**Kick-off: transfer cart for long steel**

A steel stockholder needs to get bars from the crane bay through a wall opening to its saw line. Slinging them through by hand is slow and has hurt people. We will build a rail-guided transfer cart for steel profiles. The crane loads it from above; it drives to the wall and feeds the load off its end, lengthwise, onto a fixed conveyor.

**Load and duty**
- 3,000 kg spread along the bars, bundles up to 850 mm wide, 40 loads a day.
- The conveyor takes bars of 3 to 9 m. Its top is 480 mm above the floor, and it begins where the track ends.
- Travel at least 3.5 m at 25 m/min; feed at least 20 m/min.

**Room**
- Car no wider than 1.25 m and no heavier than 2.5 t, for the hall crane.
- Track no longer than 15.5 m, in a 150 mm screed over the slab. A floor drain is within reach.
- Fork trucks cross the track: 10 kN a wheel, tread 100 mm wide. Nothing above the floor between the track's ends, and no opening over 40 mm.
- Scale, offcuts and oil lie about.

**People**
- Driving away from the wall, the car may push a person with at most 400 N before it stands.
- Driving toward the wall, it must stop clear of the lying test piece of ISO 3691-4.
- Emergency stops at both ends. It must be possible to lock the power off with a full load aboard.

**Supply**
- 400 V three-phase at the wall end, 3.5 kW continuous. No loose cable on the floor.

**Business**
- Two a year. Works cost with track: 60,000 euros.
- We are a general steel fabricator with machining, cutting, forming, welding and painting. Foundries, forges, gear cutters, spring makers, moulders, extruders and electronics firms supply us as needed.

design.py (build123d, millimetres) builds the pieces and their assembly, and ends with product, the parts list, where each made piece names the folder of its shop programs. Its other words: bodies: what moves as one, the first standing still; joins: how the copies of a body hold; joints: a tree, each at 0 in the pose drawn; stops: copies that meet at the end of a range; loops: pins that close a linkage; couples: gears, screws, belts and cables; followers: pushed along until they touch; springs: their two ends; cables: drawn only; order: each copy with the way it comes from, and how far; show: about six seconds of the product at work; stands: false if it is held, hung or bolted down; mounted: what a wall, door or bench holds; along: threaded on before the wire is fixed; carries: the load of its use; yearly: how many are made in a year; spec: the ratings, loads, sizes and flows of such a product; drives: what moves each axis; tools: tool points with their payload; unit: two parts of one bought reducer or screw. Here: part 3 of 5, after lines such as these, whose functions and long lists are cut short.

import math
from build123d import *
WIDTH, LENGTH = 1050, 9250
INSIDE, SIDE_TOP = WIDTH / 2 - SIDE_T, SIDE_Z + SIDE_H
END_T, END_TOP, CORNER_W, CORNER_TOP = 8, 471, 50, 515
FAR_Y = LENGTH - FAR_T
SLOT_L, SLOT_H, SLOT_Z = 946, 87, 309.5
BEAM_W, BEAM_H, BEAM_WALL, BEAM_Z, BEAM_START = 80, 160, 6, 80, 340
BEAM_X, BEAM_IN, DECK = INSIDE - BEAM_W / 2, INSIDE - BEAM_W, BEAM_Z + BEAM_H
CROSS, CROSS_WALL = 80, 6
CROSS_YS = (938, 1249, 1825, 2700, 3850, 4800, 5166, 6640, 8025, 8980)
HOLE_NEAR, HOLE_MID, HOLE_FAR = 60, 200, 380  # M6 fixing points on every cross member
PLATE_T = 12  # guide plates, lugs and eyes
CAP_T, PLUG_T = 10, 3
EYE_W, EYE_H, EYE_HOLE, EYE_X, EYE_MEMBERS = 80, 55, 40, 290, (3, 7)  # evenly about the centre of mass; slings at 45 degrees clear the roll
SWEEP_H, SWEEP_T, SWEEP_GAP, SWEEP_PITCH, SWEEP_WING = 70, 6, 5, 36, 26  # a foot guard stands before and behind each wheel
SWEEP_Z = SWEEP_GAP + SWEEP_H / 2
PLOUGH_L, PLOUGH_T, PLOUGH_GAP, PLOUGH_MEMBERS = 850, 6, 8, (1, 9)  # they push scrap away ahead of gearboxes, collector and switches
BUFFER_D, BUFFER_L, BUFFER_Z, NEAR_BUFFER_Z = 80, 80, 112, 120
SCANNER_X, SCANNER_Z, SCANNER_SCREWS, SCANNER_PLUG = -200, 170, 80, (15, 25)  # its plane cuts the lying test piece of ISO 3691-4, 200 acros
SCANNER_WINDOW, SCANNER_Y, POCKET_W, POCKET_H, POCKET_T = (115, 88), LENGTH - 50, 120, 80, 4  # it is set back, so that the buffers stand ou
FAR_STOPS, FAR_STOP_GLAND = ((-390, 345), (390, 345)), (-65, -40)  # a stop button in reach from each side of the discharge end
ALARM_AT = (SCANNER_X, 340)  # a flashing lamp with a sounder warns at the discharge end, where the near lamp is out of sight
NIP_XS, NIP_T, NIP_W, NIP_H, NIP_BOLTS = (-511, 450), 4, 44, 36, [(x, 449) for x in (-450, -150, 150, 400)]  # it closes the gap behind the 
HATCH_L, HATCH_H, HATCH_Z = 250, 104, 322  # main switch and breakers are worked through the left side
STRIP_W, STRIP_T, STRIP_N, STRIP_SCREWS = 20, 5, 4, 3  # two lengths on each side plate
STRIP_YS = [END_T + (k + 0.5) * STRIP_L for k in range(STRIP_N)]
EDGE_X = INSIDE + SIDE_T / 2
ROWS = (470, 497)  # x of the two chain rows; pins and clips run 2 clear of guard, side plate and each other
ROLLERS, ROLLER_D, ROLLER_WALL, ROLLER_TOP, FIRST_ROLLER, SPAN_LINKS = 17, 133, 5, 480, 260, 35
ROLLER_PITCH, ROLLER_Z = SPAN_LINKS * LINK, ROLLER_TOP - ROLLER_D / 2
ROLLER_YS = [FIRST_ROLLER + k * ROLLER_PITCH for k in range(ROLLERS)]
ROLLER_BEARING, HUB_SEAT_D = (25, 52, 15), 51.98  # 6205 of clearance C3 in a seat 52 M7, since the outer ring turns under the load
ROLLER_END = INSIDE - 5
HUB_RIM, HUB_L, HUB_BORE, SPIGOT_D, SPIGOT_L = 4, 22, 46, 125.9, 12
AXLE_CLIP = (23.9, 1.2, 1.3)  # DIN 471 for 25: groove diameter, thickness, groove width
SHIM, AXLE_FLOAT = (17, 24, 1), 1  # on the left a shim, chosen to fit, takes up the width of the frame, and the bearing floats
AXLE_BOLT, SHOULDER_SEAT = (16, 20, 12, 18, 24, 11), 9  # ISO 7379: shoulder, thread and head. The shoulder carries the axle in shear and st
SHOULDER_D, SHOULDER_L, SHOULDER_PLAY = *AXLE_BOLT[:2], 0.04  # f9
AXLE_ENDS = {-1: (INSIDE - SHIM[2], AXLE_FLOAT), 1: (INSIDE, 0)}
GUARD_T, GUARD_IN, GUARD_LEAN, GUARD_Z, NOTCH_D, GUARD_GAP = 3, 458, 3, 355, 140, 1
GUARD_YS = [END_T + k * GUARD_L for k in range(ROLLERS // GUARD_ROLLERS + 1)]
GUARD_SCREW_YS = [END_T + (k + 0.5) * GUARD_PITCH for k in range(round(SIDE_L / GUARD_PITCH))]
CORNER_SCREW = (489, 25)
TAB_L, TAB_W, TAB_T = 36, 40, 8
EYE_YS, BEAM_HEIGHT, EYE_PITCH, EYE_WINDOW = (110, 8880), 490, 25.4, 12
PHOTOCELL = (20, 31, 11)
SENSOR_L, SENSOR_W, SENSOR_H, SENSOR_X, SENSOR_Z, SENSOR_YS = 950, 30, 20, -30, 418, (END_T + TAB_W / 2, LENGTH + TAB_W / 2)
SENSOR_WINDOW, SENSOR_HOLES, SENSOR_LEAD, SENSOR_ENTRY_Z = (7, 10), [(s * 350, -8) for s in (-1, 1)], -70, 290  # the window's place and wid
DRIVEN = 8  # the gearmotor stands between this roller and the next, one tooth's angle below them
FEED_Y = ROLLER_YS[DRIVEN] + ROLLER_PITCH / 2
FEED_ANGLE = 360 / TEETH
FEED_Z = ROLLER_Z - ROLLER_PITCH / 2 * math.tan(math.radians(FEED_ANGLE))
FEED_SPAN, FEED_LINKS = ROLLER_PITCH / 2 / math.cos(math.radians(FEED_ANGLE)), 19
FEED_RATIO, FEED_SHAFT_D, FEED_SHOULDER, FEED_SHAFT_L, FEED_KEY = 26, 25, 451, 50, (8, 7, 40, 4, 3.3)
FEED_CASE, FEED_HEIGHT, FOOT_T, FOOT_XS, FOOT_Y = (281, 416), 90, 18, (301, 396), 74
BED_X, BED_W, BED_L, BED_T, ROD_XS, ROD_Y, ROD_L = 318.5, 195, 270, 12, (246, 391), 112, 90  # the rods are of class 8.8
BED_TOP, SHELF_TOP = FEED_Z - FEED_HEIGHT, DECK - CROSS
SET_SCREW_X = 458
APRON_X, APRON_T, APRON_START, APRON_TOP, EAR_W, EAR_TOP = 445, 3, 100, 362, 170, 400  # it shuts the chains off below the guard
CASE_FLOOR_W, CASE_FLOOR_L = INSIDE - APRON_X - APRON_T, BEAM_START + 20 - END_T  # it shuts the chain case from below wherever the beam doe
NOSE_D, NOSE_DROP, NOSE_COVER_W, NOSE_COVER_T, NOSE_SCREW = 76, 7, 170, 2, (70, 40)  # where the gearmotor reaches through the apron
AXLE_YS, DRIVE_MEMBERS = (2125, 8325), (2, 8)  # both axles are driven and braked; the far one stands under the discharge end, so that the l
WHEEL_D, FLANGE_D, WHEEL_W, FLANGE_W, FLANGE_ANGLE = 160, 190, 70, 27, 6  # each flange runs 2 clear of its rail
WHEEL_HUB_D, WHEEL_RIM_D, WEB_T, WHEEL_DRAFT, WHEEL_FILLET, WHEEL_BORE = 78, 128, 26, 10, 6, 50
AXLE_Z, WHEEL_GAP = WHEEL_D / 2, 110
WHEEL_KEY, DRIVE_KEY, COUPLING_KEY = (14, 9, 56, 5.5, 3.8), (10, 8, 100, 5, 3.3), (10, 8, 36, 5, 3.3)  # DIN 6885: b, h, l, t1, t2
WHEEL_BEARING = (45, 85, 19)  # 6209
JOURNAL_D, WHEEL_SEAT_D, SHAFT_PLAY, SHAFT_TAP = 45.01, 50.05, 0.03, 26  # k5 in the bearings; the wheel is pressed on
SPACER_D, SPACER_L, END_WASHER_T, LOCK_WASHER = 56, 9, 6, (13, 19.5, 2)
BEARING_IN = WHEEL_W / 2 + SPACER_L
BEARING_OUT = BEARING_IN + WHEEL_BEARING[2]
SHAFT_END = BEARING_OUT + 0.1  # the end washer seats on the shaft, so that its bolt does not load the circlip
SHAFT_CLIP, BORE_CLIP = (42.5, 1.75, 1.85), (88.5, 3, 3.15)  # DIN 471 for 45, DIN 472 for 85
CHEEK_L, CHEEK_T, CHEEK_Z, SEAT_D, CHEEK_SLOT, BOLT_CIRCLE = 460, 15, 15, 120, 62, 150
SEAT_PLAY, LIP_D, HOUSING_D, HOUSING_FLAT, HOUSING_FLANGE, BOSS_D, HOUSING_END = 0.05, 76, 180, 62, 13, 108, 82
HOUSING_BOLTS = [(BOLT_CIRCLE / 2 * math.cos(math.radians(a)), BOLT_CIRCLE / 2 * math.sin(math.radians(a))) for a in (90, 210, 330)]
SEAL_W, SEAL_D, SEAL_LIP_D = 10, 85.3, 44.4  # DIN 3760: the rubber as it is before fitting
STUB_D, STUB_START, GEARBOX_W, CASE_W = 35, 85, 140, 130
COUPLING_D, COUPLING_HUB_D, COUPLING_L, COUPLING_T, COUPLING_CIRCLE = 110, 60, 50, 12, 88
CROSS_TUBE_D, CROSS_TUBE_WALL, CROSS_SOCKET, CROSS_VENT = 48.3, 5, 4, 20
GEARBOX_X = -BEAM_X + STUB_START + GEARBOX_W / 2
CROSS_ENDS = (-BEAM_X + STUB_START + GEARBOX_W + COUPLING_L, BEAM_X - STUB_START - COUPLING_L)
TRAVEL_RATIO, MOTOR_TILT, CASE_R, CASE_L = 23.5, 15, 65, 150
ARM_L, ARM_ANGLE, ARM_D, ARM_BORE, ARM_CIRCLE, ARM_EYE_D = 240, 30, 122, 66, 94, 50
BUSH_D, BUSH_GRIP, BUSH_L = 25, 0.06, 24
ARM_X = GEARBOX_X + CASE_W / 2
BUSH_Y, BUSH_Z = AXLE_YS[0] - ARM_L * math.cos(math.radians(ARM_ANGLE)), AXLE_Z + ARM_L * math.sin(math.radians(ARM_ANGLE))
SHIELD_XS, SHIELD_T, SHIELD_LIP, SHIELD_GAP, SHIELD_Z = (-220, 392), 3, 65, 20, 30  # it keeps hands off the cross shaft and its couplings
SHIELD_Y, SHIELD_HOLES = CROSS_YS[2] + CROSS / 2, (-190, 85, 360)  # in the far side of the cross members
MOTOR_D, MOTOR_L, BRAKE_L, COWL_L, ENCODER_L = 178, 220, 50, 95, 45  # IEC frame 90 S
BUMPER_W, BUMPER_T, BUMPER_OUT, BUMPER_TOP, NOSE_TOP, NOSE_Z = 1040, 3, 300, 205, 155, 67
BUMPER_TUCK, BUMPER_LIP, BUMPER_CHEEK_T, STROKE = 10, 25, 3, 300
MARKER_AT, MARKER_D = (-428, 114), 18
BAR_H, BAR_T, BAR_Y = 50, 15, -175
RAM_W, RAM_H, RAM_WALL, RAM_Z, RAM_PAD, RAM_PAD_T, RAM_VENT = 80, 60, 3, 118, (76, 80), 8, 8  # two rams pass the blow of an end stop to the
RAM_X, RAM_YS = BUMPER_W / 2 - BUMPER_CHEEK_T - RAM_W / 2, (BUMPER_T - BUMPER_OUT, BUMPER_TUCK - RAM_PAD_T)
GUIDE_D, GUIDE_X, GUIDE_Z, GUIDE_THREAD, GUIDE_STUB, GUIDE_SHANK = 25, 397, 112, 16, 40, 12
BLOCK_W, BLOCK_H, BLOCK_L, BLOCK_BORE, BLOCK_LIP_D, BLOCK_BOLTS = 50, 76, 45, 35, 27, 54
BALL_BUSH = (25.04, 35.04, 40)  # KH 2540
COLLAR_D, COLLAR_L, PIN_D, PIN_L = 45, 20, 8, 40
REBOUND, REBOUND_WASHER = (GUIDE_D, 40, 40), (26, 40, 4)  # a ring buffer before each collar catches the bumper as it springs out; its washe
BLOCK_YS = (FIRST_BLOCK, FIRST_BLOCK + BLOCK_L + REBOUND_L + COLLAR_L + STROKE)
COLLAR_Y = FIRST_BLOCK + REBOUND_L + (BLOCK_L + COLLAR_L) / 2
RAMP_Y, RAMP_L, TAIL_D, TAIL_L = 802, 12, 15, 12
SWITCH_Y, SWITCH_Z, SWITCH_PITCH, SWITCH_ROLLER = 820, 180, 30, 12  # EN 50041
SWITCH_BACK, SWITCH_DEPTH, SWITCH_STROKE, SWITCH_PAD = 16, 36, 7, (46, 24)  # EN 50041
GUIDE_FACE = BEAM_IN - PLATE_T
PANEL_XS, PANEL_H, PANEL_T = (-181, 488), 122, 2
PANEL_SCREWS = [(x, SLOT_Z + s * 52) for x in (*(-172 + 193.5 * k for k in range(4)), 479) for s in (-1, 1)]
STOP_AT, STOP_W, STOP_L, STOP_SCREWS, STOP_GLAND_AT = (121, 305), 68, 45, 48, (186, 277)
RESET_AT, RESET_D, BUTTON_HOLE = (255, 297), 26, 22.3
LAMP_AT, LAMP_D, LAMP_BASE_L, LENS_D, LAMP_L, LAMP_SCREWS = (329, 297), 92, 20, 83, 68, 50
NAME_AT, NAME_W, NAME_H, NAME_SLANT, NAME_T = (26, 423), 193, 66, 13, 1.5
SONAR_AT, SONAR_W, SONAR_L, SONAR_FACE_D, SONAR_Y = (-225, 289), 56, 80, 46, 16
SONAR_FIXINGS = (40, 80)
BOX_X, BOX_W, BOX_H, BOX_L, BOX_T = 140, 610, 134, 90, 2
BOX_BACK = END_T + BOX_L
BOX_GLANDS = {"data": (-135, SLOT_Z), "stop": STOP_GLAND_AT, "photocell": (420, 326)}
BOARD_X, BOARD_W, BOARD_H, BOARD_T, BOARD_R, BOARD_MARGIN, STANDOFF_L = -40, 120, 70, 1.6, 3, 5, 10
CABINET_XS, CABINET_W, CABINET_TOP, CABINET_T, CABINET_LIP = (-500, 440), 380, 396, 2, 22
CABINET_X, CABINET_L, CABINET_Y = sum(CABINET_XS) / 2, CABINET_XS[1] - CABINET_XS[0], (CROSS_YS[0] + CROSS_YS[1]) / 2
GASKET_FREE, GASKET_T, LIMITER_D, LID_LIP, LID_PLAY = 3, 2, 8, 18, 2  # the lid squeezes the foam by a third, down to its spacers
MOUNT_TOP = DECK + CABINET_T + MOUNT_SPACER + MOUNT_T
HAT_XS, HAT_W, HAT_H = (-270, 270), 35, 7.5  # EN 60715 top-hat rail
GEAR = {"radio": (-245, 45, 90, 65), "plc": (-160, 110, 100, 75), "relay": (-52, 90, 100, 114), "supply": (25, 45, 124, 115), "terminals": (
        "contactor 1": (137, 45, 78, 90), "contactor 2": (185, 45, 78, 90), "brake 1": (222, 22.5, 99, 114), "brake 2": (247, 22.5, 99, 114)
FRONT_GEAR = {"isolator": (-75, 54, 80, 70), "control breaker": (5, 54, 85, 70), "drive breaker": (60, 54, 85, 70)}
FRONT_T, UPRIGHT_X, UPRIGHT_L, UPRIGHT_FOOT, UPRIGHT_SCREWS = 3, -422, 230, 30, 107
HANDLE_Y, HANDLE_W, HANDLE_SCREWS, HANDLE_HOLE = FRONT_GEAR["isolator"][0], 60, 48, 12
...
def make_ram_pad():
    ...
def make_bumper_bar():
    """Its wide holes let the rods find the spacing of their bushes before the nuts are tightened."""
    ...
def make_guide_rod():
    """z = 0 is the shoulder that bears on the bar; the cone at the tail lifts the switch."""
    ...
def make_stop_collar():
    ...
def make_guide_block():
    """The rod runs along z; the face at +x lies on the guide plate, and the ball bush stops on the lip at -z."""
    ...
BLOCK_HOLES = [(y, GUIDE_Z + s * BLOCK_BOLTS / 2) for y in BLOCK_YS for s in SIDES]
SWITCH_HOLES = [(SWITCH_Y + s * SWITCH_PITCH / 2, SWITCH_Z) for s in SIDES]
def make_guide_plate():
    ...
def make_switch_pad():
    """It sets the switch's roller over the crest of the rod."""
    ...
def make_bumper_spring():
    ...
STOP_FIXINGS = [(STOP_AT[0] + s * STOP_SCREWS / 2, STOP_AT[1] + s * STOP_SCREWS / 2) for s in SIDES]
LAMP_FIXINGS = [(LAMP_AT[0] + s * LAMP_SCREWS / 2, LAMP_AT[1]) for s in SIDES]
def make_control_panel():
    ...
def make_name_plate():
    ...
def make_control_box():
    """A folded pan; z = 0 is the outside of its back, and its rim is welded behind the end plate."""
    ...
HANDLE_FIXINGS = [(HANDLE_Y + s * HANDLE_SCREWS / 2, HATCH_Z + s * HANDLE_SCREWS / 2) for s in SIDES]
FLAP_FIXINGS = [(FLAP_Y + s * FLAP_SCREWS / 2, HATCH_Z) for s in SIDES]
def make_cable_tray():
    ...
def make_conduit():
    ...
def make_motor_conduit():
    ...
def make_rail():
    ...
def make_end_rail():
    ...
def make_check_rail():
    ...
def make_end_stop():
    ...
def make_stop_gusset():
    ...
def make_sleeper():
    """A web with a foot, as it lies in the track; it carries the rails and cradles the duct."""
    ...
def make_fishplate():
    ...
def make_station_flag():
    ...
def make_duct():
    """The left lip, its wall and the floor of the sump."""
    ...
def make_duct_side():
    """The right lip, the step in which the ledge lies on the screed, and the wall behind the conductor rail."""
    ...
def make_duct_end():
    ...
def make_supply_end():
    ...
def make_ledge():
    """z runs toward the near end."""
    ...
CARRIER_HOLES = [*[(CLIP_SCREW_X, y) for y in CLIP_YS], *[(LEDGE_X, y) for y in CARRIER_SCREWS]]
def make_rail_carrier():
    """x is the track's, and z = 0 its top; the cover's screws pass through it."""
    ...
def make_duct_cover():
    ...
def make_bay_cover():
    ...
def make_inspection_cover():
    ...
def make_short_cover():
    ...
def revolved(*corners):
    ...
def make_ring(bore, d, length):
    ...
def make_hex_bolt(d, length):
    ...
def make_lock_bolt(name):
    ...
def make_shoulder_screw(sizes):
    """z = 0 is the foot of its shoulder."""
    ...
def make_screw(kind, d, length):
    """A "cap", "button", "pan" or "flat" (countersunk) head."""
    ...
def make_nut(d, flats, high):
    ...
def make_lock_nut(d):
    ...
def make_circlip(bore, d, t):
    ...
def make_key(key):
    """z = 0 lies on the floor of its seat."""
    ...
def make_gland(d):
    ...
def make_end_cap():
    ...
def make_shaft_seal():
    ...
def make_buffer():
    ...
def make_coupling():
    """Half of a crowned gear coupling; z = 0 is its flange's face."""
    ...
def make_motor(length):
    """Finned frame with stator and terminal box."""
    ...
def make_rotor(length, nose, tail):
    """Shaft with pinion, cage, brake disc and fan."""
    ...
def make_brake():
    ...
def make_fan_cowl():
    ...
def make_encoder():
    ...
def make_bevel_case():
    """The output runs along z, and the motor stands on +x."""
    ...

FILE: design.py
def make_bevel_output():
    """Hollow shaft with its bevel wheel."""
    half, wall = GEARBOX_W / 2, CASE_W / 2 - 20.2
    with BuildPart() as output:
        revolve(half_section((0, -half), (50, -half), (50, -wall), (110, -wall), (110, -17), (70, -13), (58, -13), (58, wall), (50, wall), (50, half), (0, half)), Axis.Z)
        extrude(keyed_bore(DRIVE_KEY, STUB_D), half, both=True, mode=Mode.SUBTRACT)
    return output.part


def make_helical_case():
    """z is the car's x; the feet are at -y."""
    back, front = FEED_CASE
    with BuildPart() as case:
        with BuildSketch(Plane.XY.offset(back + 12)):
            with Locations((0, -FEED_HEIGHT)):
                RectangleRounded(116, FEED_HEIGHT + 62, 16, align=(Align.CENTER, Align.MIN))
        extrude(amount=front - back - 12)
        with Locations((0, -FEED_HEIGHT, back)):
            Box(2 * FOOT_Y + 28, FOOT_T, front - back, align=(Align.CENTER, Align.MIN, Align.MIN))
        revolve(half_section((0, back - 12), (160, back - 12), (160, back), (110, back), (110, front), (76, front), (66, FEED_SHOULDER - 4), (0, FEED_SHOULDER - 4)), Axis.Z)
        revolve(half_section((0, back - 12), (70, back - 12), (70, back + 20), (100, back + 20), (100, front - 10), (35.1, front - 10), (35.1, FEED_SHOULDER), (0, FEED_SHOULDER)), Axis.Z, mode=Mode.SUBTRACT)
        pierce(CLEAR[8], [(s * FOOT_Y, x) for x in FOOT_XS for s in SIDES], Plane.XZ.offset(FEED_HEIGHT), FOOT_T)
    return case.part


FEED_KEY_X = FEED_SHOULDER + FEED_SHAFT_L / 2 - 2


def make_helical_output():
    wheel, d, end = FEED_CASE[1] - 10.2, FEED_SHAFT_D - SHAFT_PLAY, FEED_SHOULDER + FEED_SHAFT_L
    with BuildPart() as output:
        revolve(half_section((0, wheel - 8), (33, wheel - 8), (33, wheel - 30), (96, wheel - 30), (96, wheel), (35, wheel), (35, FEED_SHOULDER), (d, FEED_SHOULDER), (d, end, LEAD), (0, end)), Axis.Z)
        key_seat(FEED_KEY, FEED_SHAFT_D, FEED_KEY_X)
    return output.part


# ================================================================ bought: electrics
def make_switchgear(name):
    """A device for the top-hat rail; z = 0 is the mounting plate, and its foot hooks under the rail's rims."""
    _, w, depth, high = {**GEAR, **FRONT_GEAR}[name]
    with BuildPart() as device:
        with Locations((0, 0, 3)):
            Box(w, depth, 0.7 * high, align=ON)
            Box(w, min(depth, 45 + (depth - 60) / 2), high, align=ON)
        with BuildSketch(Plane.YZ):
            Polygon((-17, 0), (17, 0), (17, HAT_H - 1), (HAT_W / 2, HAT_H - 1), (HAT_W / 2, HAT_H), (-HAT_W / 2, HAT_H), (-HAT_W / 2, HAT_H - 1), (-17, HAT_H - 1), align=None)
        extrude(amount=w, both=True, mode=Mode.SUBTRACT)
        with BuildSketch(Plane.XY.offset(3 + 0.7 * high)):
            with GridLocations(w / 3, depth - 8, 3, 2):
                Rectangle(4, 4)
        extrude(amount=-3, mode=Mode.SUBTRACT)
        if name == "isolator":
            with Locations((0, 0, 3 + high)):
                Box(6.2, 6.2, 16, align=UNDER, mode=Mode.SUBTRACT)
    return device.part


LID_TOP = CABINET_TOP + GASKET_T + CABINET_T


def make_hat_rail(start, end, screws):
    with BuildPart() as rail:
        with BuildSketch(Plane.YZ.offset(start)):
            Polygon((0, 0), (13.5, 0), (13.5, HAT_H - 1), (HAT_W / 2, HAT_H - 1), (HAT_W / 2, HAT_H), (12.5, HAT_H), (12.5, 1), (0, 1), align=None)
            mirror(about=Plane.YZ)
        extrude(amount=end - start)
        pierce(CLEAR[4], [(x, 0) for x in screws])
    return rail.part


def make_inverter():
    w, depth, high = INVERTER
    with BuildPart() as inverter:
        Box(w, depth, high - 4, align=ON)
        Box(w, INVERTER_SCREWS + 14, 4, align=ON)
        with Locations((0, 20, high - 4)):
            Box(60, 70, 4, align=ON)
        with BuildSketch(Plane.XZ):
            with Locations((0, 16)):
                with GridLocations(12, 0, 8, 1):
                    Rectangle(7, 20)
        extrude(amount=depth / 2, both=True, mode=Mode.SUBTRACT)
        pierce(CLEAR[4], [(0, s * INVERTER_SCREWS / 2) for s in SIDES], reach=4)
    return inverter.part


def make_isolator_handle():
    """Plate, padlockable knob and square shaft; z = 0 lies on the cabinet's front, and x points to the near end."""
    with BuildPart() as handle:
        with BuildSketch():
            RectangleRounded(HANDLE_W, HANDLE_W, 4)
        extrude(amount=4)
        Cylinder(25, 8, align=ON)
        Box(48, 12, 22, align=ON)
        Box(6, 6, 19, align=UNDER)
        pierce(8, [(17, 15)], Plane.XZ)
        pierce(CLEAR[4], [(HANDLE_Y - y, z - HATCH_Z) for y, z in HANDLE_FIXINGS])
    return handle.part


def make_breaker_flap():
    w, h, high = FLAP
    with BuildPart() as flap:
        with BuildSketch():
            RectangleRounded(w, h, 4)
        extrude(amount=4)
        Box(FLAP_OPENING[0] + 6, FLAP_OPENING[1] + 6, high, align=ON)
        Box(*FLAP_OPENING, high - 2, align=ON, mode=Mode.SUBTRACT)
        pierce(CLEAR[4], [(FLAP_Y - y, 0) for y, _ in FLAP_FIXINGS])
    return flap.part


def make_vent(depth):
    (w, high), body, barb = VENT_GRILLE, VENT_HOLE - 1, VENT_HOLE / 2 + 0.6
    with BuildPart() as vent:
        Box(w, w, high, align=ON)
        Box(body, body, depth, align=UNDER)
        with BuildSketch(Plane.XZ):
            Polygon((barb, -CABINET_T), (-barb, -CABINET_T), (-body / 2, -10), (body / 2, -10), align=None)
        extrude(amount=10, both=True)
        with Locations((0, 0, high - 3)):
            Box(body - 3, body - 3, depth + high, align=UNDER, mode=Mode.SUBTRACT)
        with BuildSketch(Plane.XY.offset(high)):
            with GridLocations(0, 11, 1, 8):
                Rectangle(body - 7, 7)
        extrude(amount=-3, mode=Mode.SUBTRACT)
    return vent.part

def make_resistor():
    pitch = HOLE_FAR - HOLE_MID
    with BuildPart() as resistor:
        Box(pitch + 20, 50, 3, align=ON)
        Box(pitch - 24, 60, 26, align=ON)
        pierce(CLEAR[6], [(s * pitch / 2, 0) for s in SIDES])
    return resistor.part


def make_stop_base():
    """The grey half of the stop button's box, with its gland."""
    with BuildPart() as base:
        with BuildSketch():
            RectangleRounded(STOP_W, STOP_W, 4)
        extrude(amount=STOP_L - 15)
        with BuildSketch(Plane.XZ.offset(STOP_W / 2)):
            with Locations((-8, 16)):
                RegularPolygon(11, 6, major_radius=False)
        extrude(amount=5)
        extrude(circles(17, [(-8, 16)], Plane.XZ.offset(STOP_W / 2)), 13)
        pierce(4, [(x - STOP_AT[0], z - STOP_AT[1]) for x, z in STOP_FIXINGS], reach=12)
    return base.part


def make_stop_lid():
    with BuildPart() as lid:
        with BuildSketch():
            RectangleRounded(STOP_W, STOP_W, 4)
        extrude(amount=15)
        chamfer(lid.edges().group_by(Axis.Z)[-1], 1)
        revolve(half_section((0, 15), (58, 15), (58, 16), (32, 16), (32, 22), (0, 22)), Axis.Z)
        pierce(7, ring_of(54 * math.sqrt(2), 4), Plane.XY.offset(15), 3)
    return lid.part


def make_stop_mushroom():
    with BuildPart() as mushroom:
        revolve(half_section((0, 0), (18, 0), (18, 5), (30, 5), (30, 15), (0, 15)), Axis.Z)
        fillet(mushroom.edges().group_by(Axis.Z)[-1], 6)
    return mushroom.part


def make_reset_button():
    return revolved((0, -42), (21, -42), (21, -14), (22, -14), (22, 0), (RESET_D, 0), (RESET_D, 9, 1), (20, 9), (20, 7), (19, 7), (19, 10, 1), (0, 10))


def make_lamp_base():
    with BuildPart() as base:
        revolve(half_section((0, 0), (LAMP_D, 0), (LAMP_D, LAMP_BASE_L, 3), (24, LAMP_BASE_L), (24, LAMP_BASE_L + 25, 6), (0, LAMP_BASE_L + 25)), Axis.Z)
        pierce(4, [(x - LAMP_AT[0], 0) for x, _ in LAMP_FIXINGS], reach=12)
    return base.part


def make_lamp_lens():
    """A cup with prism rings on its face."""
    high = LAMP_L - LAMP_BASE_L
    rings = [c for d in range(68, 10, -12) for c in ((d, high), (d, high - 0.8))]
    return revolved((LENS_D - 2, 0), (LENS_D + 2, 0), (LENS_D, high, 4), *rings, (0, high), (0, high - 3), (LENS_D - 5, high - 3, 3))


def make_sonar():
    """z = 0 is the front of its case, and it looks toward +z."""
    with BuildPart() as sonar:
        with BuildSketch():
            RectangleRounded(SONAR_W, SONAR_W, 5)
        extrude(amount=-SONAR_L)
        extrude(circles(6, ring_of(43 * math.sqrt(2), 4)), 1.5)
        pierce(5, [(0, SONAR_Y - y) for y in SONAR_FIXINGS], Plane.XZ.offset(SONAR_W / 2), 10)
    return sonar.part


def make_sonar_face():
    return revolved((0, 0), (SONAR_FACE_D, 0), (SONAR_FACE_D, 4, 1), (0, 4))


def make_photocell():
    """It looks toward -x."""
    with BuildPart() as cell:
        Box(*PHOTOCELL)
        extrude(circles(8, [(0, 0)], Plane.YZ), -PHOTOCELL[0] / 2 - 0.5)
        pierce(3.2, [(x + TAB_X - PHOTOCELL_X, y) for x, y in PHOTOCELL_HOLES])
    return cell.part


def make_stock_sensor():
    """It runs along x and looks toward +z; its lead leaves below."""
    y, w = SENSOR_WINDOW
    with BuildPart() as sensor:
        Box(SENSOR_L, SENSOR_W, SENSOR_H, align=ON)
        with Locations((0, y, SENSOR_H)):
            Box(SENSOR_L - 6, w, 0.5, align=UNDER, mode=Mode.SUBTRACT)
        with Locations((SENSOR_LEAD, 0)):
            Cylinder(5, 6, align=UNDER)
        pierce(CLEAR[4], SENSOR_HOLES)
    return sensor.part


def make_travel_switch():
    """Its face is z = 0."""
    return revolved((0, 0), (PROX_D - 3, 0, 1), (PROX_D - 3, 8), (PROX_D, 8), (PROX_D, PROX_L - 12), (12, PROX_L - 12), (12, PROX_L), (0, PROX_L))


def make_splitter():
    with BuildPart() as splitter:
        Box(*SPLITTER, align=ON)
        pierce(CLEAR[4], [(s * SPLITTER_SCREWS / 2, 0) for s in SIDES])
    return splitter.part


PLUNGER_Z = GUIDE_Z + TAIL_D / 2 + SWITCH_ROLLER / 2


def make_limit_switch():
    """z = 0 is the axis of its roller at rest; its back is at +x."""
    with BuildPart() as switch:
        with Locations((SWITCH_BACK - SWITCH_DEPTH / 2, 0, 42)):
            Box(SWITCH_DEPTH, 40, 75, align=ON)
        with Locations((0, 0, 42)):
            Box(30, 30, 24, align=UNDER)
        with Locations((0, 0, 117)):
            Cylinder(10, 15, align=ON)
        revolve(half_section((0, 18), (12.1, 18), (12.1, 24), (18.2, 24), (18.2, 27 + SWITCH_STROKE), (0, 27 + SWITCH_STROKE)), Axis.Z, mode=Mode.SUBTRACT)
        pierce(5.3, [(y - SWITCH_Y, z - PLUNGER_Z) for y, z in SWITCH_HOLES], Plane.YZ)
    return switch.part


def make_switch_plunger():
    with BuildPart() as plunger:
        revolve(half_section((0, 2), (12, 2), (12, 24), (18, 24), (18, 27), (0, 27)), Axis.Z)
        Cylinder(SWITCH_ROLLER / 2, 5, rotation=(0, 90, 0))
    return plunger.part


def make_scanner():
    """z = 0 is its back, with the plug; it looks toward +z."""
    with BuildPart() as scanner:
        Box(107, 80, 45, align=ON)
        extrude(circles(96, [(0, 70)], Plane.XZ), 38, both=True)
        Cylinder(SCANNER_PLUG[0] / 2, SCANNER_PLUG[1], align=UNDER)
        pierce(5, [(x - SCANNER_X, 0) for x, _ in SCANNER_HOLES], reach=10)
    return scanner.part


def make_antenna():
    return revolved((0, -ANTENNA_STUD), (16, -ANTENNA_STUD), (16, 0), (40, 0), (36, 20, 5), (0, 20))


def make_earth_stud():
    """With its ring terminal and nut."""
    return revolved((0, 0), (8, 0), (8, 1), (11, 1), (11, 8), (6, 8), (6, STUD_H), (0, STUD_H))


def make_line_feed():
    with BuildPart() as feed:
        Box(*LINE_FEED, align=ON)
        extrude(circles(20, [(0, LINE_FEED[2] / 2)], Plane.XZ), LINE_FEED[1] / 2 + 8)
    return feed.part


def busbar_outline():
    with BuildSketch() as outline:
        Rectangle(BUSBAR_H, BUSBAR_W, align=(Align.MAX, Align.CENTER))
        Rectangle(*BUSBAR_FLANGE, align=(Align.MAX, Align.CENTER))
    return outline.sketch


def make_busbar(length):
    """Four copper bars at the floors of the grooves in one insulating strip; it runs along z, its back is x = 0, and it opens toward -x."""
    with BuildPart() as busbar:
        with BuildSketch():
            add(busbar_outline())
            with Locations(*[(-BUSBAR_H, z) for z in BUSBAR_POLES]):
                Rectangle(*BUSBAR_GROOVE, align=(Align.MIN, Align.CENTER), mode=Mode.SUBTRACT)
        extrude(amount=length / 2, both=True)
    return busbar.part


def make_rail_cap():
    """It clips over the cut end of the conductor rail, which is z = 0."""
    with BuildPart() as cap:
        with Locations((-BUSBAR_H / 2, 0, RAIL_CAP_END)):
            Box(BUSBAR_H + 2 * RAIL_CAP_WALL, BUSBAR_FLANGE[1] + 2 * RAIL_CAP_WALL, RAIL_CAP_L + RAIL_CAP_END, align=UNDER)
        extrude(busbar_outline(), -RAIL_CAP_L, mode=Mode.SUBTRACT)
    return cap.part


def make_conductor_hanger():
    """Its claws grip the flange of the conductor rail, which is pushed through them, and it is screwed under the carrier; the origin is that of the rail."""
    t, h = BUSBAR_FLANGE
    with BuildPart() as hanger:
        with BuildSketch():
            with Locations((CLIP_T, CLIP_TOP)):
                Rectangle(CLIP_T + t + 2, CLIP_TOP + h / 2 + 3, align=Align.MAX)
            add(busbar_outline(), mode=Mode.SUBTRACT)
        extrude(amount=CLIP_L / 2, both=True)
        pierce(4, [(CLIP_T / 2, 0)], Plane.XZ.offset(-CLIP_TOP), CLIP_TAP)
    return hanger.part


def make_collector():
    """A trolley that rides on the conductor rail, with two sprung shoes on each pole, the blade that runs in the slot, and its terminal box; y = 0 is its towing pin."""
    middle, back = COLLECTOR_LEAD / 2, 0.5 - DUCT_W / 2
    with BuildPart() as collector:
        with BuildSketch(Plane.XZ.offset(-middle)):
            with Locations((back, BUSBAR_Z)):
                Rectangle(BUSBAR_FACE + 8 - back, BUSBAR_W + 8, align=(Align.MIN, Align.CENTER))
            with Locations((BUSBAR_FACE - 3, BUSBAR_Z + BUSBAR_W / 2)):
                Rectangle(BUSBAR_H, BUSBAR_W + 0.4, align=(Align.MIN, Align.MAX), mode=Mode.SUBTRACT)
        extrude(amount=90, both=True)
        with Locations(*[(BUSBAR_FACE + BUSBAR_GROOVE[0], middle + s * 45, BUSBAR_Z + z) for z in BUSBAR_POLES for s in SIDES]):
            Box(BUSBAR_GROOVE[0] + 4, 60, BUSBAR_GROOVE[1] - 1, align=(Align.MAX, Align.CENTER, Align.CENTER))
        with Locations((BLADE_X, middle, TOW_PIN_Z)):
            Box(6, 60, TOW_PIN_Z - BUSBAR_Z, align=UNDER)
            Box(46, 110, 30, align=UNDER)
        extrude(circles(TOW_PIN[2], [(BLADE_X, 0)], Plane.XY.offset(TOW_PIN_Z)), -TOW_PIN[3] - 4, mode=Mode.SUBTRACT)
    return collector.part


def make_stock_tube(size):
    return hollow_section(size[0], size[0], size[1], STOCK_L)


def make_stock_channel():
    w, h, t = CHANNEL
    with BuildPart() as channel:
        with BuildSketch():
            Rectangle(w, h, align=(Align.CENTER, Align.MIN))
            with Locations((0, t)):
                RectangleRounded(w - 2 * t - 2, 2 * h, 8, align=(Align.CENTER, Align.MIN), mode=Mode.SUBTRACT)
        extrude(amount=STOCK_L / 2, both=True)
    return channel.part


# ================================================================ places
def at(x, y, z, up=UP, along=None):
    """The place whose z axis is up and whose x axis is along."""
    return Location(Plane((x, y, z), x_dir=along or (FAR if up[0] else RIGHT), z_dir=up))


def many(piece, places):
    return [place * piece for place in places]


def sideways(s):
    return (s, 0, 0)


def slope(angle, s=1):
    return (0, s * math.cos(math.radians(angle)), math.sin(math.radians(angle)))


def on_face(place, y=0):
    """A place on the control end, y behind its face."""
    return at(place[0], y, place[1], NEAR)


def on_both_axles(*places):
    """Places at the near axle, and then the same at the far one."""
    return [shift * place for shift in AXLE_SHIFTS for place in places]


def on_shaft(shaft, key, d, z):
    return shaft * at(d / 2 - key[3], 0, z, RIGHT, UP)


WHEELS = [(s, y) for y in AXLE_YS for s in SIDES]
SHAFTS = [at(s * BEAM_X, y, AXLE_Z, sideways(s), UP) for s, y in WHEELS]
HOUSINGS = [at(s * BEAM_X, y, AXLE_Z, sideways(s * t), (0, s * t, 0)) for s, y in WHEELS for t in (1, -1)]  # outer, then inner
OPEN_HOUSINGS = range(1, len(HOUSINGS), 2)  # the drives come in through the inner ones
SHUT_HOUSINGS = range(0, len(HOUSINGS), 2)
AXLE_SHIFTS = [Pos(0, y - AXLE_YS[0]) for y in AXLE_YS]
CROSS_FACES = [at(x, AXLE_YS[0], AXLE_Z, sideways(-s), UP) for s, x in zip(SIDES, CROSS_ENDS)]
TRAVEL_CASE = at(GEARBOX_X, AXLE_YS[0], AXLE_Z, RIGHT, slope(MOTOR_TILT))
TRAVEL_MOTOR = at(*TRAVEL_CASE.position + Vector(slope(MOTOR_TILT)) * CASE_L, slope(MOTOR_TILT), LEFT)
TORQUE_ARM = at(ARM_X, AXLE_YS[0], AXLE_Z, RIGHT, slope(ARM_ANGLE, -1))
BUSH_X = ARM_X + (PLATE_T - BUSH_L) / 2
FEED_SHAFT = at(0, FEED_Y, FEED_Z, RIGHT, UP)
FEED_MOTOR = at(FEED_CASE[0] - 12, FEED_Y, FEED_Z, LEFT, DOWN)
ROLLER_ENDS = [at(0, y, ROLLER_Z, sideways(s)) for y in ROLLER_YS for s in SIDES]
LOOPS = [(k, (k - (k > DRIVEN)) % 2) for k in range(ROLLERS - 1) if k != DRIVEN]  # first roller and row of each loop
RODS = [(BED_X + x, FEED_Y + y) for x, y in ROD_HOLES]
BLOCKS = [at(s * GUIDE_X, y, GUIDE_Z, FAR, sideways(s)) for s in SIDES for y in BLOCK_YS]
WHEEL_ENDS = [(s, y + way * CHEEK_L / 2, way) for s, y in WHEELS for way in SIDES]
CABINET = at(0, CABINET_Y, 0)
MOUNT = at(0, CABINET_Y, MOUNT_TOP)
UPRIGHT = at(UPRIGHT_X, CABINET_Y, HATCH_Z, LEFT, NEAR)
STOP_BOXES = [on_face(STOP_AT, -PANEL_T), *[at(x, LENGTH, z, FAR, LEFT) for x, z in FAR_STOPS]]
ALARM = at(ALARM_AT[0], LENGTH, ALARM_AT[1], FAR)
BOARD = on_face((BOARD_X, SLOT_Z), BOX_BACK - STANDOFF_L)
GLANDS = [*[at(x, CABINET_Y - CABINET_W / 2, z, NEAR) for x, z in NEAR_HOLES], *[at(x, CABINET_Y + CABINET_W / 2, z, FAR) for x, z in FAR_HOLES],
          *[at(x, BOX_BACK, z, FAR) for x, z in BOX_GLANDS.values()]]
MOTOR_ENTRIES = [at(x, CABINET_Y + CABINET_W / 2, GLAND_Z, FAR) for x in MOTOR_GLANDS.values()]
RAIL_LINES = [(s, k) for k in range(TRACK_N) for s in SIDES]
INNER_RAILS, END_RAILS = RAIL_LINES[2:-2], RAIL_LINES[:2] + RAIL_LINES[-2:]
COVER_SCREW_YS = [y + h for k, y in enumerate(TRACK_YS) for h in (COVER_SCREWS if k else LEDGE_HOLES)]
SUPPLY_GLAND = at(SUPPLY_X, TRACK_END, BUSBAR_Z, NEAR)
POSTS = [(s * GAUGE / 2, y, way) for y, way in ((TRACK_START + POST_FOOT, -1), (TRACK_END - POST_FOOT, 1)) for s in SIDES]
FLAG_YS = [PROX_Y + end - way * (STOP_SHORT + early - FLAG_L / 2) for end, way in zip(TRAVEL, SIDES) for early in (0, CREEP_L)]
POST_PLACES = [at(x, y, 0, sideways(way), (0, way, 0)) for x, y, way in POSTS]
CLAMPS = [at(x, CROSS_YS[k], DECK, UP, sideways(s)) for x, k, s in CLAMPS_AT]
CONDUIT_ENDS = [at(x, y, DECK + CONDUIT_D / 2, way) for x, ys in ((CONDUIT_X, CONDUIT_YS), (MOTOR_CONDUIT_X, MOTOR_CONDUIT_YS)) for y, way in zip(ys, (NEAR, FAR))]
VENTS = [at(x, CABINET_Y + s * CABINET_W / 2, VENT_Z, (0, s, 0)) for s, x in zip(SIDES, VENT_XS)]
ANTENNA = at(GEAR["radio"][0], CABINET_Y - CABINET_W / 2, ANTENNA_Z, NEAR)
EARTH_STUDS = [at(-DUCT_W / 2, *TRACK_EARTH, RIGHT), CABINET * at(WALL_EARTH[0], CABINET_W / 2 - CABINET_T, WALL_EARTH[1], NEAR), CABINET * at(*LID_EARTH, LID_TOP - CABINET_T, DOWN)]
STOCK_SENSORS = [at(SENSOR_X, y, SENSOR_Z) for y in SENSOR_YS]
SPLITTER_Y = CROSS_YS[4] - CROSS / 2 - HANGER_T
STOCK_MIDDLE = STOCK_L / 2
FLIP = Rot(180, 0, 0)


def lift(z):
    return Pos(0, 0, z)


if __name__ == "__main__":
    roller_bore, roller_seat, roller_width = ROLLER_BEARING
    wheel_bore, wheel_seat_d, wheel_width = WHEEL_BEARING
    stock_tubes = {size: make_stock_tube(size) for size in (LARGE, SMALL, MEDIUM)}
    stator, brake, cowl = make_motor(MOTOR_L), make_brake(), make_fan_cowl()
    assembly = Compound(children=[
        # track
        *many(make_sleeper(), [Pos(0, y) for y in SLEEPER_YS]),  # Sleeper
        *many(make_rail(), [at(s * GAUGE / 2, TRACK_YS[k], -RAIL_H / 2, NEAR) for s, k in INNER_RAILS]),  # Rail
        *many(make_end_rail(), [at(s * GAUGE / 2, TRACK_YS[k], -RAIL_H / 2, *((FAR, LEFT) if k else (NEAR, RIGHT))) for s, k in END_RAILS]),  # End rail
        *many(make_check_rail(), [at(s * CHECK_X, TRACK_YS[k], 0, (0, -s, 0), sideways(-s)) for s, k in RAIL_LINES]),  # Check rail
        *many(make_fishplate(), [at(s * (GAUGE + RAIL_W + FISH_T) / 2, y + PANEL_L / 2, -RAIL_H / 2, NEAR) for y in TRACK_YS[:-1] for s in SIDES]),  # Fishplate
        *many(make_duct(), [at(0, y, 0, NEAR) for y in TRACK_YS]),  # Duct
        *many(make_duct_side(), [at(0, y, 0, NEAR) for y in TRACK_YS]),  # Duct side
        *many(make_ledge(), [at(LEDGE_X, y, DUCT_STEP + LEDGE_H / 2, NEAR) for y in TRACK_YS]),  # Ledge
        at(0, TRACK_START, 0, NEAR) * make_duct_end(),  # Duct end-1
        at(0, TRACK_END + DUCT_END_T, 0, NEAR) * make_supply_end(),  # Supply end-1
        *many(make_rail_carrier(), [at(0, y, -COVER_T) for y in TRACK_YS]),  # Rail carrier
        *many(make_conductor_hanger(), [at(BUSBAR_BACK, y + h, BUSBAR_Z, NEAR) for y in TRACK_YS for h in CLIP_YS]),  # Conductor hanger
        *many(make_busbar(PANEL_L), [at(BUSBAR_BACK, y, BUSBAR_Z, NEAR) for y in TRACK_YS[1:-1]]),  # Conductor rail
        *many(make_busbar(PANEL_L - BAY_L), [at(BUSBAR_BACK, y - s * (PANEL_L - BAY_L) / 2, BUSBAR_Z, NEAR) for s, y in zip(SIDES, BUSBAR_ENDS)]),  # Short conductor rail
        *many(make_rail_cap(), [at(BUSBAR_BACK, y, BUSBAR_Z, way) for y, way in zip(BUSBAR_ENDS, (NEAR, FAR))]),  # Rail cap
        at(BUSBAR_FACE, LINE_FEED_Y, BUSBAR_Z, LEFT, DOWN) * make_line_feed(),  # Line feed-1
        *many(make_earth_stud(), EARTH_STUDS),  # Earth stud
        *many(make_screw("flat", 4, 12), [at(x, y + h, -COVER_T) for y in TRACK_YS for x, h in CARRIER_HOLES]),  # Conductor screw
        at(DUCT_SLOT / 2, TRACK_YS[0], 0) * make_bay_cover(),  # Bay cover-1
        at(DUCT_SLOT / 2, TRACK_YS[0], 0) * make_inspection_cover(),  # Inspection cover-1
        at(DUCT_SLOT / 2, TRACK_YS[0], 0) * make_short_cover(),  # Short cover-1
        *many(make_duct_cover(), [at(DUCT_SLOT / 2, y, 0) for y in TRACK_YS[1:]]),  # Duct cover
        *many(make_screw("flat", 10, 30), [at(COVER_SCREW_X, y, 0) for y in COVER_SCREW_YS]),  # Cover screw
        *many(make_station_flag(), [at(x, y, -RAIL_H / 2, NEAR) for x, y in zip(PROX_XS, FLAG_YS)]),  # Station flag
        *many(make_end_stop(), POST_PLACES),  # End stop
        *many(make_stop_gusset(), [p * lift(z) for p in POST_PLACES for z in (-POST_W / 2, POST_W / 2 - GUSSET_T)]),  # Stop gusset
        *many(make_lock_bolt("Stop bolt"), [at(x, y + way * h, POST_T) for x, y, way in POSTS for h in POST_BOLTS]),  # Stop bolt
        # frame
        at(-WIDTH / 2, 0, 0, RIGHT) * make_near_left_side(),  # Near left side-1
        at(-WIDTH / 2, 0, 0, RIGHT) * make_far_left_side(),  # Far left side-1
        at(INSIDE, 0, 0, RIGHT) * make_near_right_side(),  # Near right side-1
        at(INSIDE, 0, 0, RIGHT) * make_far_right_side(),  # Far right side-1
        at(0, END_T, 0, NEAR) * make_near_end(),  # Near end-1
        at(0, LENGTH, 0, NEAR) * make_far_end(),  # Far end-1
        Pos(SCANNER_X, SCANNER_Y, SCANNER_Z) * make_scanner_pocket(),  # Scanner pocket-1
        Pos(0, FAR_Y) * make_nip_guard(),  # Nip guard-1
        *many(make_lock_bolt("Nip bolt"), [at(x, LENGTH, z, FAR) for x, z in NIP_BOLTS]),  # Nip bolt
        *many(make_near_beam(), [at(s * BEAM_X, sum(BEAM_YS[0]) / 2, BEAM_Z + BEAM_H / 2, NEAR) for s in SIDES]),  # Near beam
        *many(make_middle_beam(), [at(s * BEAM_X, sum(BEAM_YS[1]) / 2, BEAM_Z + BEAM_H / 2, NEAR) for s in SIDES]),  # Middle beam
        *many(make_far_beam(), [at(s * BEAM_X, sum(BEAM_YS[2]) / 2, BEAM_Z + BEAM_H / 2, NEAR) for s in SIDES]),  # Far beam
        *many(make_cross_member(), [at(0, y, DECK - CROSS / 2, RIGHT) for y in CROSS_YS]),  # Cross member
        *many(make_cheek(), [p * lift(BEAM_W / 2) for p in HOUSINGS]),  # Cheek
        *many(make_sweeper_seat(), [at(s * BEAM_X, y - way * PLATE_T, 0, (0, way, 0), sideways(-way)) for s, y, way in WHEEL_ENDS]),  # Sweeper seat
        *many(make_floor_plough(), [at(0, CROSS_YS[k] + PLOUGH_T / 2, 0, NEAR) for k in PLOUGH_MEMBERS]),  # Floor plough
        *many(make_beam_cap(), [at(s * BEAM_X, BEAM_START, 0, NEAR) for s in SIDES]),  # Beam cap
        *many(make_beam_plug(), [at(s * BEAM_X, y - t * WHEEL_GAP, 0, (0, t, 0), sideways(-t)) for s in SIDES for y in AXLE_YS for t in (1, -1)]),  # Beam plug
        *many(make_guide_plate(), [at(x, 0, 0, RIGHT) for x in (-BEAM_IN, GUIDE_FACE)]),  # Guide plate
        *many(make_lifting_eye(), [at(s * EYE_X - PLATE_T / 2, CROSS_YS[k], DECK, RIGHT) for k in EYE_MEMBERS for s in SIDES]),  # Lifting eye
        at(BED_X, FEED_Y, SHELF_TOP - PLATE_T) * make_motor_shelf(),  # Motor shelf-1
        *many(make_torque_lug(), on_both_axles(at(BUSH_X - PLATE_T, BUSH_Y, BUSH_Z, RIGHT))),  # Torque lug
        at(TAB_X, END_T + TAB_W / 2, SIDE_TOP) * make_corner_tab(),  # Corner tab-1
        *many(make_photocell_tab(), [at(TAB_X, y, BEAM_HEIGHT - PHOTOCELL[2] / 2) for y in EYE_YS]),  # Photocell tab
        *many(make_sensor_tab(), [p * Pos(x, 0) for p in STOCK_SENSORS for x, _ in SENSOR_HOLES]),  # Sensor tab
        on_face((BOX_X, SLOT_Z), BOX_BACK) * make_control_box(),  # Control box-1
        *many(make_cable_tray(), [at(TRAY_X, TRAY_START + (k + 0.5) * TRAY_L, DECK, NEAR) for k in range(TRAY_N)]),  # Cable tray
        at(CONDUIT_X, CONDUIT_YS[0], DECK + CONDUIT_D / 2, FAR) * make_conduit(),  # Conduit-1
        at(MOTOR_CONDUIT_X, MOTOR_CONDUIT_YS[0], DECK + CONDUIT_D / 2, FAR) * make_motor_conduit(),  # Motor conduit-1
        *many(make_chain_floor(), [at(INSIDE - CASE_FLOOR_W / 2, y, DECK) for y in (END_T + CASE_FLOOR_L / 2, *AXLE_YS)]),  # Chain floor
        at(APRON_X, 0, 0, RIGHT) * make_near_apron(),  # Near apron-1
        at(APRON_X, 0, 0, RIGHT) * make_far_apron(),  # Far apron-1
        at(APRON_X - NOSE_COVER_T, FEED_Y, FEED_Z, RIGHT) * make_nose_cover(),  # Nose cover-1
        *many(make_screw("button", 5, 8), [at(APRON_X - NOSE_COVER_T, y, z, LEFT) for y, z in NOSE_SCREWS]),  # Nose screw
        *many(make_rail_sweeper(), [at(s * BEAM_X, y, SWEEP_Z, (0, 0, s * way), sideways(s)) for s, y, way in WHEEL_ENDS]),  # Rail sweeper
        *many(make_lock_bolt("Sweeper bolt"), [at(s * BEAM_X + x, y + way * SWEEP_T, z, (0, way, 0)) for s, y, way in WHEEL_ENDS for x, z in SWEEP_HOLES]),  # Sweeper bolt
        *many(make_buffer(), [*[at(x, LENGTH, z, FAR) for x, z in BUFFER_HOLES], *[at(s * BEAM_X, BEAM_START - CAP_T, NEAR_BUFFER_Z, NEAR) for s in SIDES]]),  # Buffer
        at(SCANNER_X, SCANNER_Y, SCANNER_Z, FAR) * make_scanner(),  # Scanner-1
        *many(make_screw("cap", 5, 12), [at(x, SCANNER_Y - POCKET_T, z, NEAR) for x, z in SCANNER_HOLES]),  # Scanner screw

        ALARM * make_lamp_base(),  # Alarm base-1
        ALARM * lift(LAMP_BASE_L) * make_lamp_lens(),  # Alarm lens-1
        *many(make_screw("pan", 4, 20), [on_face(p, FAR_Y) for p in ALARM_FIXINGS]),  # Alarm screw
        *many(make_top_strip(), [at((STRIP_W - WIDTH) / 2, y, SIDE_TOP + STRIP_T) for y in STRIP_YS]),  # Top strip
        *many(make_screw("flat", 4, 12), [at(-EDGE_X, y, SIDE_TOP + STRIP_T) for y in STRIP_SCREW_YS]),  # Strip screw
        Pos(0, GUARD_YS[0]) * make_near_guard(),  # Near guard-1
        *many(make_guard(), [Pos(0, y) for y in GUARD_YS[1:-1]]),  # Guard
        Pos(0, GUARD_YS[-1]) * make_far_guard(),  # Far guard-1
        *many(make_screw("button", 6, 12), [at(x, y, SIDE_TOP + GUARD_T) for x, y in [CORNER_SCREW, *[(EDGE_X, y) for y in GUARD_SCREW_YS]]]),  # Guard screw
        # wheel sets
        *many(make_wheel(), SHAFTS),  # Wheel
        *many(make_gearbox_shaft(), SHAFTS[::2]),  # Gearbox shaft
        *many(make_coupled_shaft(), SHAFTS[1::2]),  # Coupled shaft
        *many(make_key(WHEEL_KEY), [on_shaft(p, WHEEL_KEY, WHEEL_BORE, 0) for p in SHAFTS]),  # Wheel key
        *many(make_wheel_spacer(), [p * lift(WHEEL_W / 2) for p in HOUSINGS]),  # Wheel spacer
        *many(make_bearing_housing(), HOUSINGS),  # Bearing housing
        *many(make_lock_bolt("Housing bolt"), [p * Pos(x, y, FLANGE_FACE + HOUSING_FLANGE) for p in HOUSINGS for x, y in HOUSING_BOLTS]),  # Housing bolt
        *many(make_ring(wheel_bore, 57.6, wheel_width), [p * lift(BEARING_IN) for p in HOUSINGS]),  # Wheel inner ring
        *many(make_ring(58.2, wheel_seat_d, wheel_width), [p * lift(BEARING_IN) for p in HOUSINGS]),  # Wheel outer ring
        *many(make_circlip(78, BORE_CLIP[0], BORE_CLIP[1]), [p * lift(HOUSING_GROOVE) for p in HOUSINGS]),  # Housing circlip
        *many(make_end_washer(), [HOUSINGS[k] * lift(SHAFT_END) for k in SHUT_HOUSINGS]),  # End washer
        *many(make_ring(*LOCK_WASHER), [HOUSINGS[k] * lift(SHAFT_END + END_WASHER_T) for k in SHUT_HOUSINGS]),  # Lock washer
        *many(make_hex_bolt(12, 30), [HOUSINGS[k] * lift(SHAFT_END + END_WASHER_T + LOCK_WASHER[2]) for k in SHUT_HOUSINGS]),  # End bolt
        *many(make_end_cap(), [HOUSINGS[k] * lift(HOUSING_END - SEAL_W) for k in SHUT_HOUSINGS]),  # End cap
        *many(make_circlip(SHAFT_CLIP[0], 52, SHAFT_CLIP[1]), [HOUSINGS[k] * lift(BEARING_OUT) for k in OPEN_HOUSINGS]),  # Shaft circlip
        *many(make_shaft_seal(), [HOUSINGS[k] * lift(HOUSING_END - SEAL_W) for k in OPEN_HOUSINGS]),  # Shaft seal
        # travel drives
        *many(make_key(DRIVE_KEY), [on_shaft(p, DRIVE_KEY, STUB_D, LONG_KEYS[0][1]) for p in SHAFTS[::2]]),  # Gearbox key
        *many(make_bevel_case(), on_both_axles(TRAVEL_CASE)),  # Travel gear case
        *many(make_bevel_output(), on_both_axles(at(GEARBOX_X, AXLE_YS[0], AXLE_Z, RIGHT, UP))),  # Travel hollow shaft
        *many(stator, on_both_axles(TRAVEL_MOTOR)),  # Travel stator
        *many(make_rotor(MOTOR_L, CASE_L - 32, 35), on_both_axles(TRAVEL_MOTOR)),  # Travel rotor
        *many(brake, on_both_axles(TRAVEL_MOTOR * lift(MOTOR_L))),  # Travel brake
        *many(cowl, on_both_axles(TRAVEL_MOTOR * lift(MOTOR_L))),  # Travel fan cowl
        *many(make_encoder(), on_both_axles(TRAVEL_MOTOR * lift(MOTOR_L + COWL_L))),  # Travel encoder
        *many(make_torque_arm(), on_both_axles(TORQUE_ARM)),  # Torque arm
        *many(make_lock_bolt("Arm bolt"), on_both_axles(*[TORQUE_ARM * Pos(x, y, PLATE_T) for x, y in ARM_BOLTS])),  # Arm bolt
        *many(make_ring(10.1, BUSH_D + BUSH_GRIP, BUSH_L), on_both_axles(at(BUSH_X, BUSH_Y, BUSH_Z, RIGHT))),  # Rubber bush
        *many(make_lock_bolt("Bush bolt"), on_both_axles(at(BUSH_X + BUSH_L, BUSH_Y, BUSH_Z, RIGHT))),  # Bush bolt
        *many(make_key(COUPLING_KEY), [on_shaft(p, COUPLING_KEY, STUB_D, keys[-1][1]) for p, keys in zip(SHAFTS, (LONG_KEYS, SHORT_KEYS) * 2)]),  # Coupling key
        *many(make_coupling(), on_both_axles(*[p * FLIP for p in CROSS_FACES])),  # Coupling
        *many(make_cross_flange(), on_both_axles(*CROSS_FACES)),  # Cross flange
        *many(make_cross_tube(), on_both_axles(CROSS_FACES[0] * lift(COUPLING_T - CROSS_SOCKET))),  # Cross tube
        *many(make_lock_bolt("Coupling bolt"), on_both_axles(*[p * Pos(x, y, COUPLING_T) for p in CROSS_FACES for x, y in COUPLING_BOLTS])),  # Coupling bolt
        *many(make_shaft_shield(), on_both_axles(Pos(0, SHIELD_Y))),  # Shaft shield
        *many(make_lock_bolt("Shield bolt"), on_both_axles(*[at(x, SHIELD_Y + SHIELD_T, DECK - CROSS / 2, FAR) for x in SHIELD_HOLES])),  # Shield bolt
        # rollers
        *many(make_roller_tube(), [at(HUB_RIM - ROLLER_END, y, ROLLER_Z, RIGHT) for y in ROLLER_YS]),  # Roller tube
        *many(make_roller_hub(), [p * lift(ROLLER_END) for p in ROLLER_ENDS[::2]]),  # Roller hub
        *many(make_sprocket_hub(), [p * lift(ROLLER_END) for p in ROLLER_ENDS[1::2]]),  # Sprocket hub
        *many(make_roller_axle(), ROLLER_ENDS[1::2]),  # Roller axle
        *many(make_ring(roller_bore, 33.6, roller_width), [p * lift(ROLLER_END - roller_width) for p in ROLLER_ENDS]),  # Roller inner ring
        *many(make_ring(34.2, roller_seat, roller_width), [p * lift(ROLLER_END - roller_width) for p in ROLLER_ENDS]),  # Roller outer ring
        *many(make_circlip(AXLE_CLIP[0], 30, AXLE_CLIP[1]), [p * lift(ROLLER_END + AXLE_ENDS[s][1]) for p, s in zip(ROLLER_ENDS, SIDES * ROLLERS)]),  # Axle circlip
        *many(make_ring(*SHIM), [p * lift(AXLE_ENDS[-1][0]) for p in ROLLER_ENDS[::2]]),  # Axle shim
        *many(make_shoulder_screw(AXLE_BOLT), [p * lift(WIDTH / 2 - SHOULDER_L) for p in ROLLER_ENDS]),  # Axle bolt
        *many(make_chain(ROLLER_PITCH, SPAN_LINKS), [at(ROWS[row], ROLLER_YS[k], ROLLER_Z, RIGHT) for k, row in LOOPS]),  # Chain
        # roller drive
        *many(make_chain(FEED_SPAN, FEED_LINKS), [at(x, FEED_Y, FEED_Z, RIGHT, slope(FEED_ANGLE, s)) for x, s in zip(ROWS, SIDES)]),  # Motor chain
        *many(revolved((0, -ROD_L), (12, -ROD_L), (12, 0), (0, 0)), [at(x, y, SHELF_TOP - PLATE_T + ROD_L) for x, y in RODS]),  # Threaded rod
        *many(make_nut(12, ACROSS_FLATS[12], NUT_M12), [at(x, y, z) for z in (SHELF_TOP, BED_TOP - BED_T - NUT_M12, BED_TOP) for x, y in RODS]),  # Rod nut
        at(BED_X, FEED_Y, BED_TOP - BED_T) * make_motor_bed(),  # Motor bed-1
        at(0, FEED_Y, FEED_Z, RIGHT) * make_helical_case(),  # Feed gear case-1
        FEED_SHAFT * make_helical_output(),  # Feed output shaft-1
        FEED_MOTOR * stator,  # Feed stator-1
        FEED_MOTOR * make_rotor(MOTOR_L, 128, 5),  # Feed rotor-1
        FEED_MOTOR * lift(MOTOR_L) * brake,  # Feed brake-1
        FEED_MOTOR * lift(MOTOR_L) * cowl,  # Feed fan cowl-1
        *many(make_lock_bolt("Foot bolt"), [at(BED_X + x, FEED_Y + y, BED_TOP + FOOT_T) for x, y in FOOT_HOLES]),  # Foot bolt
        on_shaft(FEED_SHAFT, FEED_KEY, FEED_SHAFT_D, FEED_KEY_X) * make_key(FEED_KEY),  # Sprocket key-1
        FEED_SHAFT * lift(FEED_SHOULDER) * make_motor_sprocket(),  # Motor sprocket-1
        at(SET_SCREW_X, FEED_Y, FEED_Z + FEED_SHAFT_D / 2 - FEED_KEY[3] + FEED_KEY[1] + 12) * revolved((0, -12), (6, -12), (6, 0), (0, 0)),  # Set screw-1
        # bumper
        at(0, 0, 0, RIGHT) * make_bumper_hood(),  # Bumper hood-1
        *many(make_bumper_cheek(), [at(x, 0, 0, RIGHT) for x in (-BUMPER_W / 2, BUMPER_W / 2 - BUMPER_CHEEK_T)]),  # Bumper cheek
        *many(make_buffer_ram(), [at(s * RAM_X, sum(RAM_YS) / 2, RAM_Z, NEAR) for s in SIDES]),  # Buffer ram
        *many(make_ram_pad(), [at(s * RAM_X, BUMPER_TUCK, RAM_Z, NEAR) for s in SIDES]),  # Ram pad
        at(0, BAR_Y, GUIDE_Z, NEAR) * make_bumper_bar(),  # Bumper bar-1
        on_face(MARKER_AT, -BUMPER_OUT) * revolved((0, 0), (MARKER_D, 0), (MARKER_D, 2.5, 1), (0, 2.5)),  # Reflector-1
        *many(make_guide_rod(), [at(s * GUIDE_X, BAR_Y, GUIDE_Z, FAR, UP) for s in SIDES]),  # Guide rod
        *many(make_ring(*WASHER_M16), [at(s * GUIDE_X, BAR_Y - BAR_T, GUIDE_Z, NEAR) for s in SIDES]),  # Bar washer
        *many(make_lock_nut(GUIDE_THREAD), [at(s * GUIDE_X, BAR_Y - BAR_T - WASHER_M16[2], GUIDE_Z, NEAR) for s in SIDES]),  # Bar nut
        *many(make_bumper_spring(), [at(s * GUIDE_X, BAR_Y, GUIDE_Z, FAR) for s in SIDES]),  # Bumper spring
        *many(make_ring(*REBOUND_WASHER), [p * lift(BLOCK_L / 2) for p in BLOCKS[::2]]),  # Rebound washer
        *many(make_ring(*REBOUND), [p * lift(BLOCK_L / 2 + REBOUND_WASHER[2]) for p in BLOCKS[::2]]),  # Rebound buffer
        *many(make_stop_collar(), [at(s * GUIDE_X, COLLAR_Y, GUIDE_Z, FAR, UP) for s in SIDES]),  # Stop collar
        *many(revolved((5, 0), (PIN_D + 0.08, 0, 0.6), (PIN_D + 0.08, PIN_L, 0.6), (5, PIN_L)), [at(s * GUIDE_X - PIN_L / 2, COLLAR_Y, GUIDE_Z, RIGHT) for s in SIDES]),  # Collar pin
        *many(make_guide_block(), BLOCKS),  # Guide block
        *many(make_ring(*BALL_BUSH), [p * lift(BLOCK_L / 2 - BALL_BUSH[2]) for p in BLOCKS]),  # Guide bush
        *many(make_lock_bolt("Block bolt"), [at(s * (GUIDE_FACE - BLOCK_W), y, z, sideways(-s)) for s in SIDES for y, z in BLOCK_HOLES]),  # Block bolt
        *many(make_switch_pad(), [at(s * GUIDE_FACE, SWITCH_Y, SWITCH_Z, sideways(-s)) for s in SIDES]),  # Switch pad
        *many(make_limit_switch(), [at(s * GUIDE_X, SWITCH_Y, PLUNGER_Z, UP, sideways(s)) for s in SIDES]),  # Bumper switch
        *many(make_switch_plunger(), [at(s * GUIDE_X, SWITCH_Y, PLUNGER_Z) for s in SIDES]),  # Switch plunger
        *many(make_screw("cap", 5, 50), [at(s * (GUIDE_X + SWITCH_BACK - SWITCH_DEPTH), y, z, sideways(-s)) for s in SIDES for y, z in SWITCH_HOLES]),  # Switch screw
        # control end
        at(0, 0, 0, NEAR) * make_control_panel(),  # Control panel-1
        *many(make_screw("button", 5, 10), [on_face(p, -PANEL_T) for p in PANEL_SCREWS]),  # Panel screw
        *many(make_stop_base(), STOP_BOXES),  # Stop box
        *many(make_stop_lid(), [p * lift(STOP_L - 15) for p in STOP_BOXES]),  # Stop box lid
        *many(make_stop_mushroom(), [p * lift(STOP_L + 7) for p in STOP_BOXES]),  # Stop mushroom
        *many(make_screw("pan", 4, 20), [at(x, FAR_Y, z, NEAR) for x, z in FAR_STOP_FIXINGS]),  # Stop box screw
        *many(make_gland(12), [on_face(STOP_GLAND_AT, -PANEL_T), *[at(x, LENGTH, z, FAR) for x, z in FAR_END_GLANDS], on_face(ALARM_AT, FAR_Y)]),  # Panel gland
        on_face(STOP_GLAND_AT) * FLIP * make_nut(12, 18, 6),  # Panel gland nut-1
        on_face(RESET_AT, -PANEL_T) * make_reset_button(),  # Reset button-1
        on_face(RESET_AT) * FLIP * make_nut(22, 27, 5),  # Button nut-1
        on_face(LAMP_AT, -PANEL_T) * make_lamp_base(),  # Lamp base-1
        on_face(LAMP_AT, -PANEL_T - LAMP_BASE_L) * make_lamp_lens(),  # Lamp lens-1
        *many(make_screw("pan", 4, 10), [on_face(p) * FLIP for p in STOP_FIXINGS + LAMP_FIXINGS]),  # Device screw
        on_face(NAME_AT) * make_name_plate(),  # Name plate-1
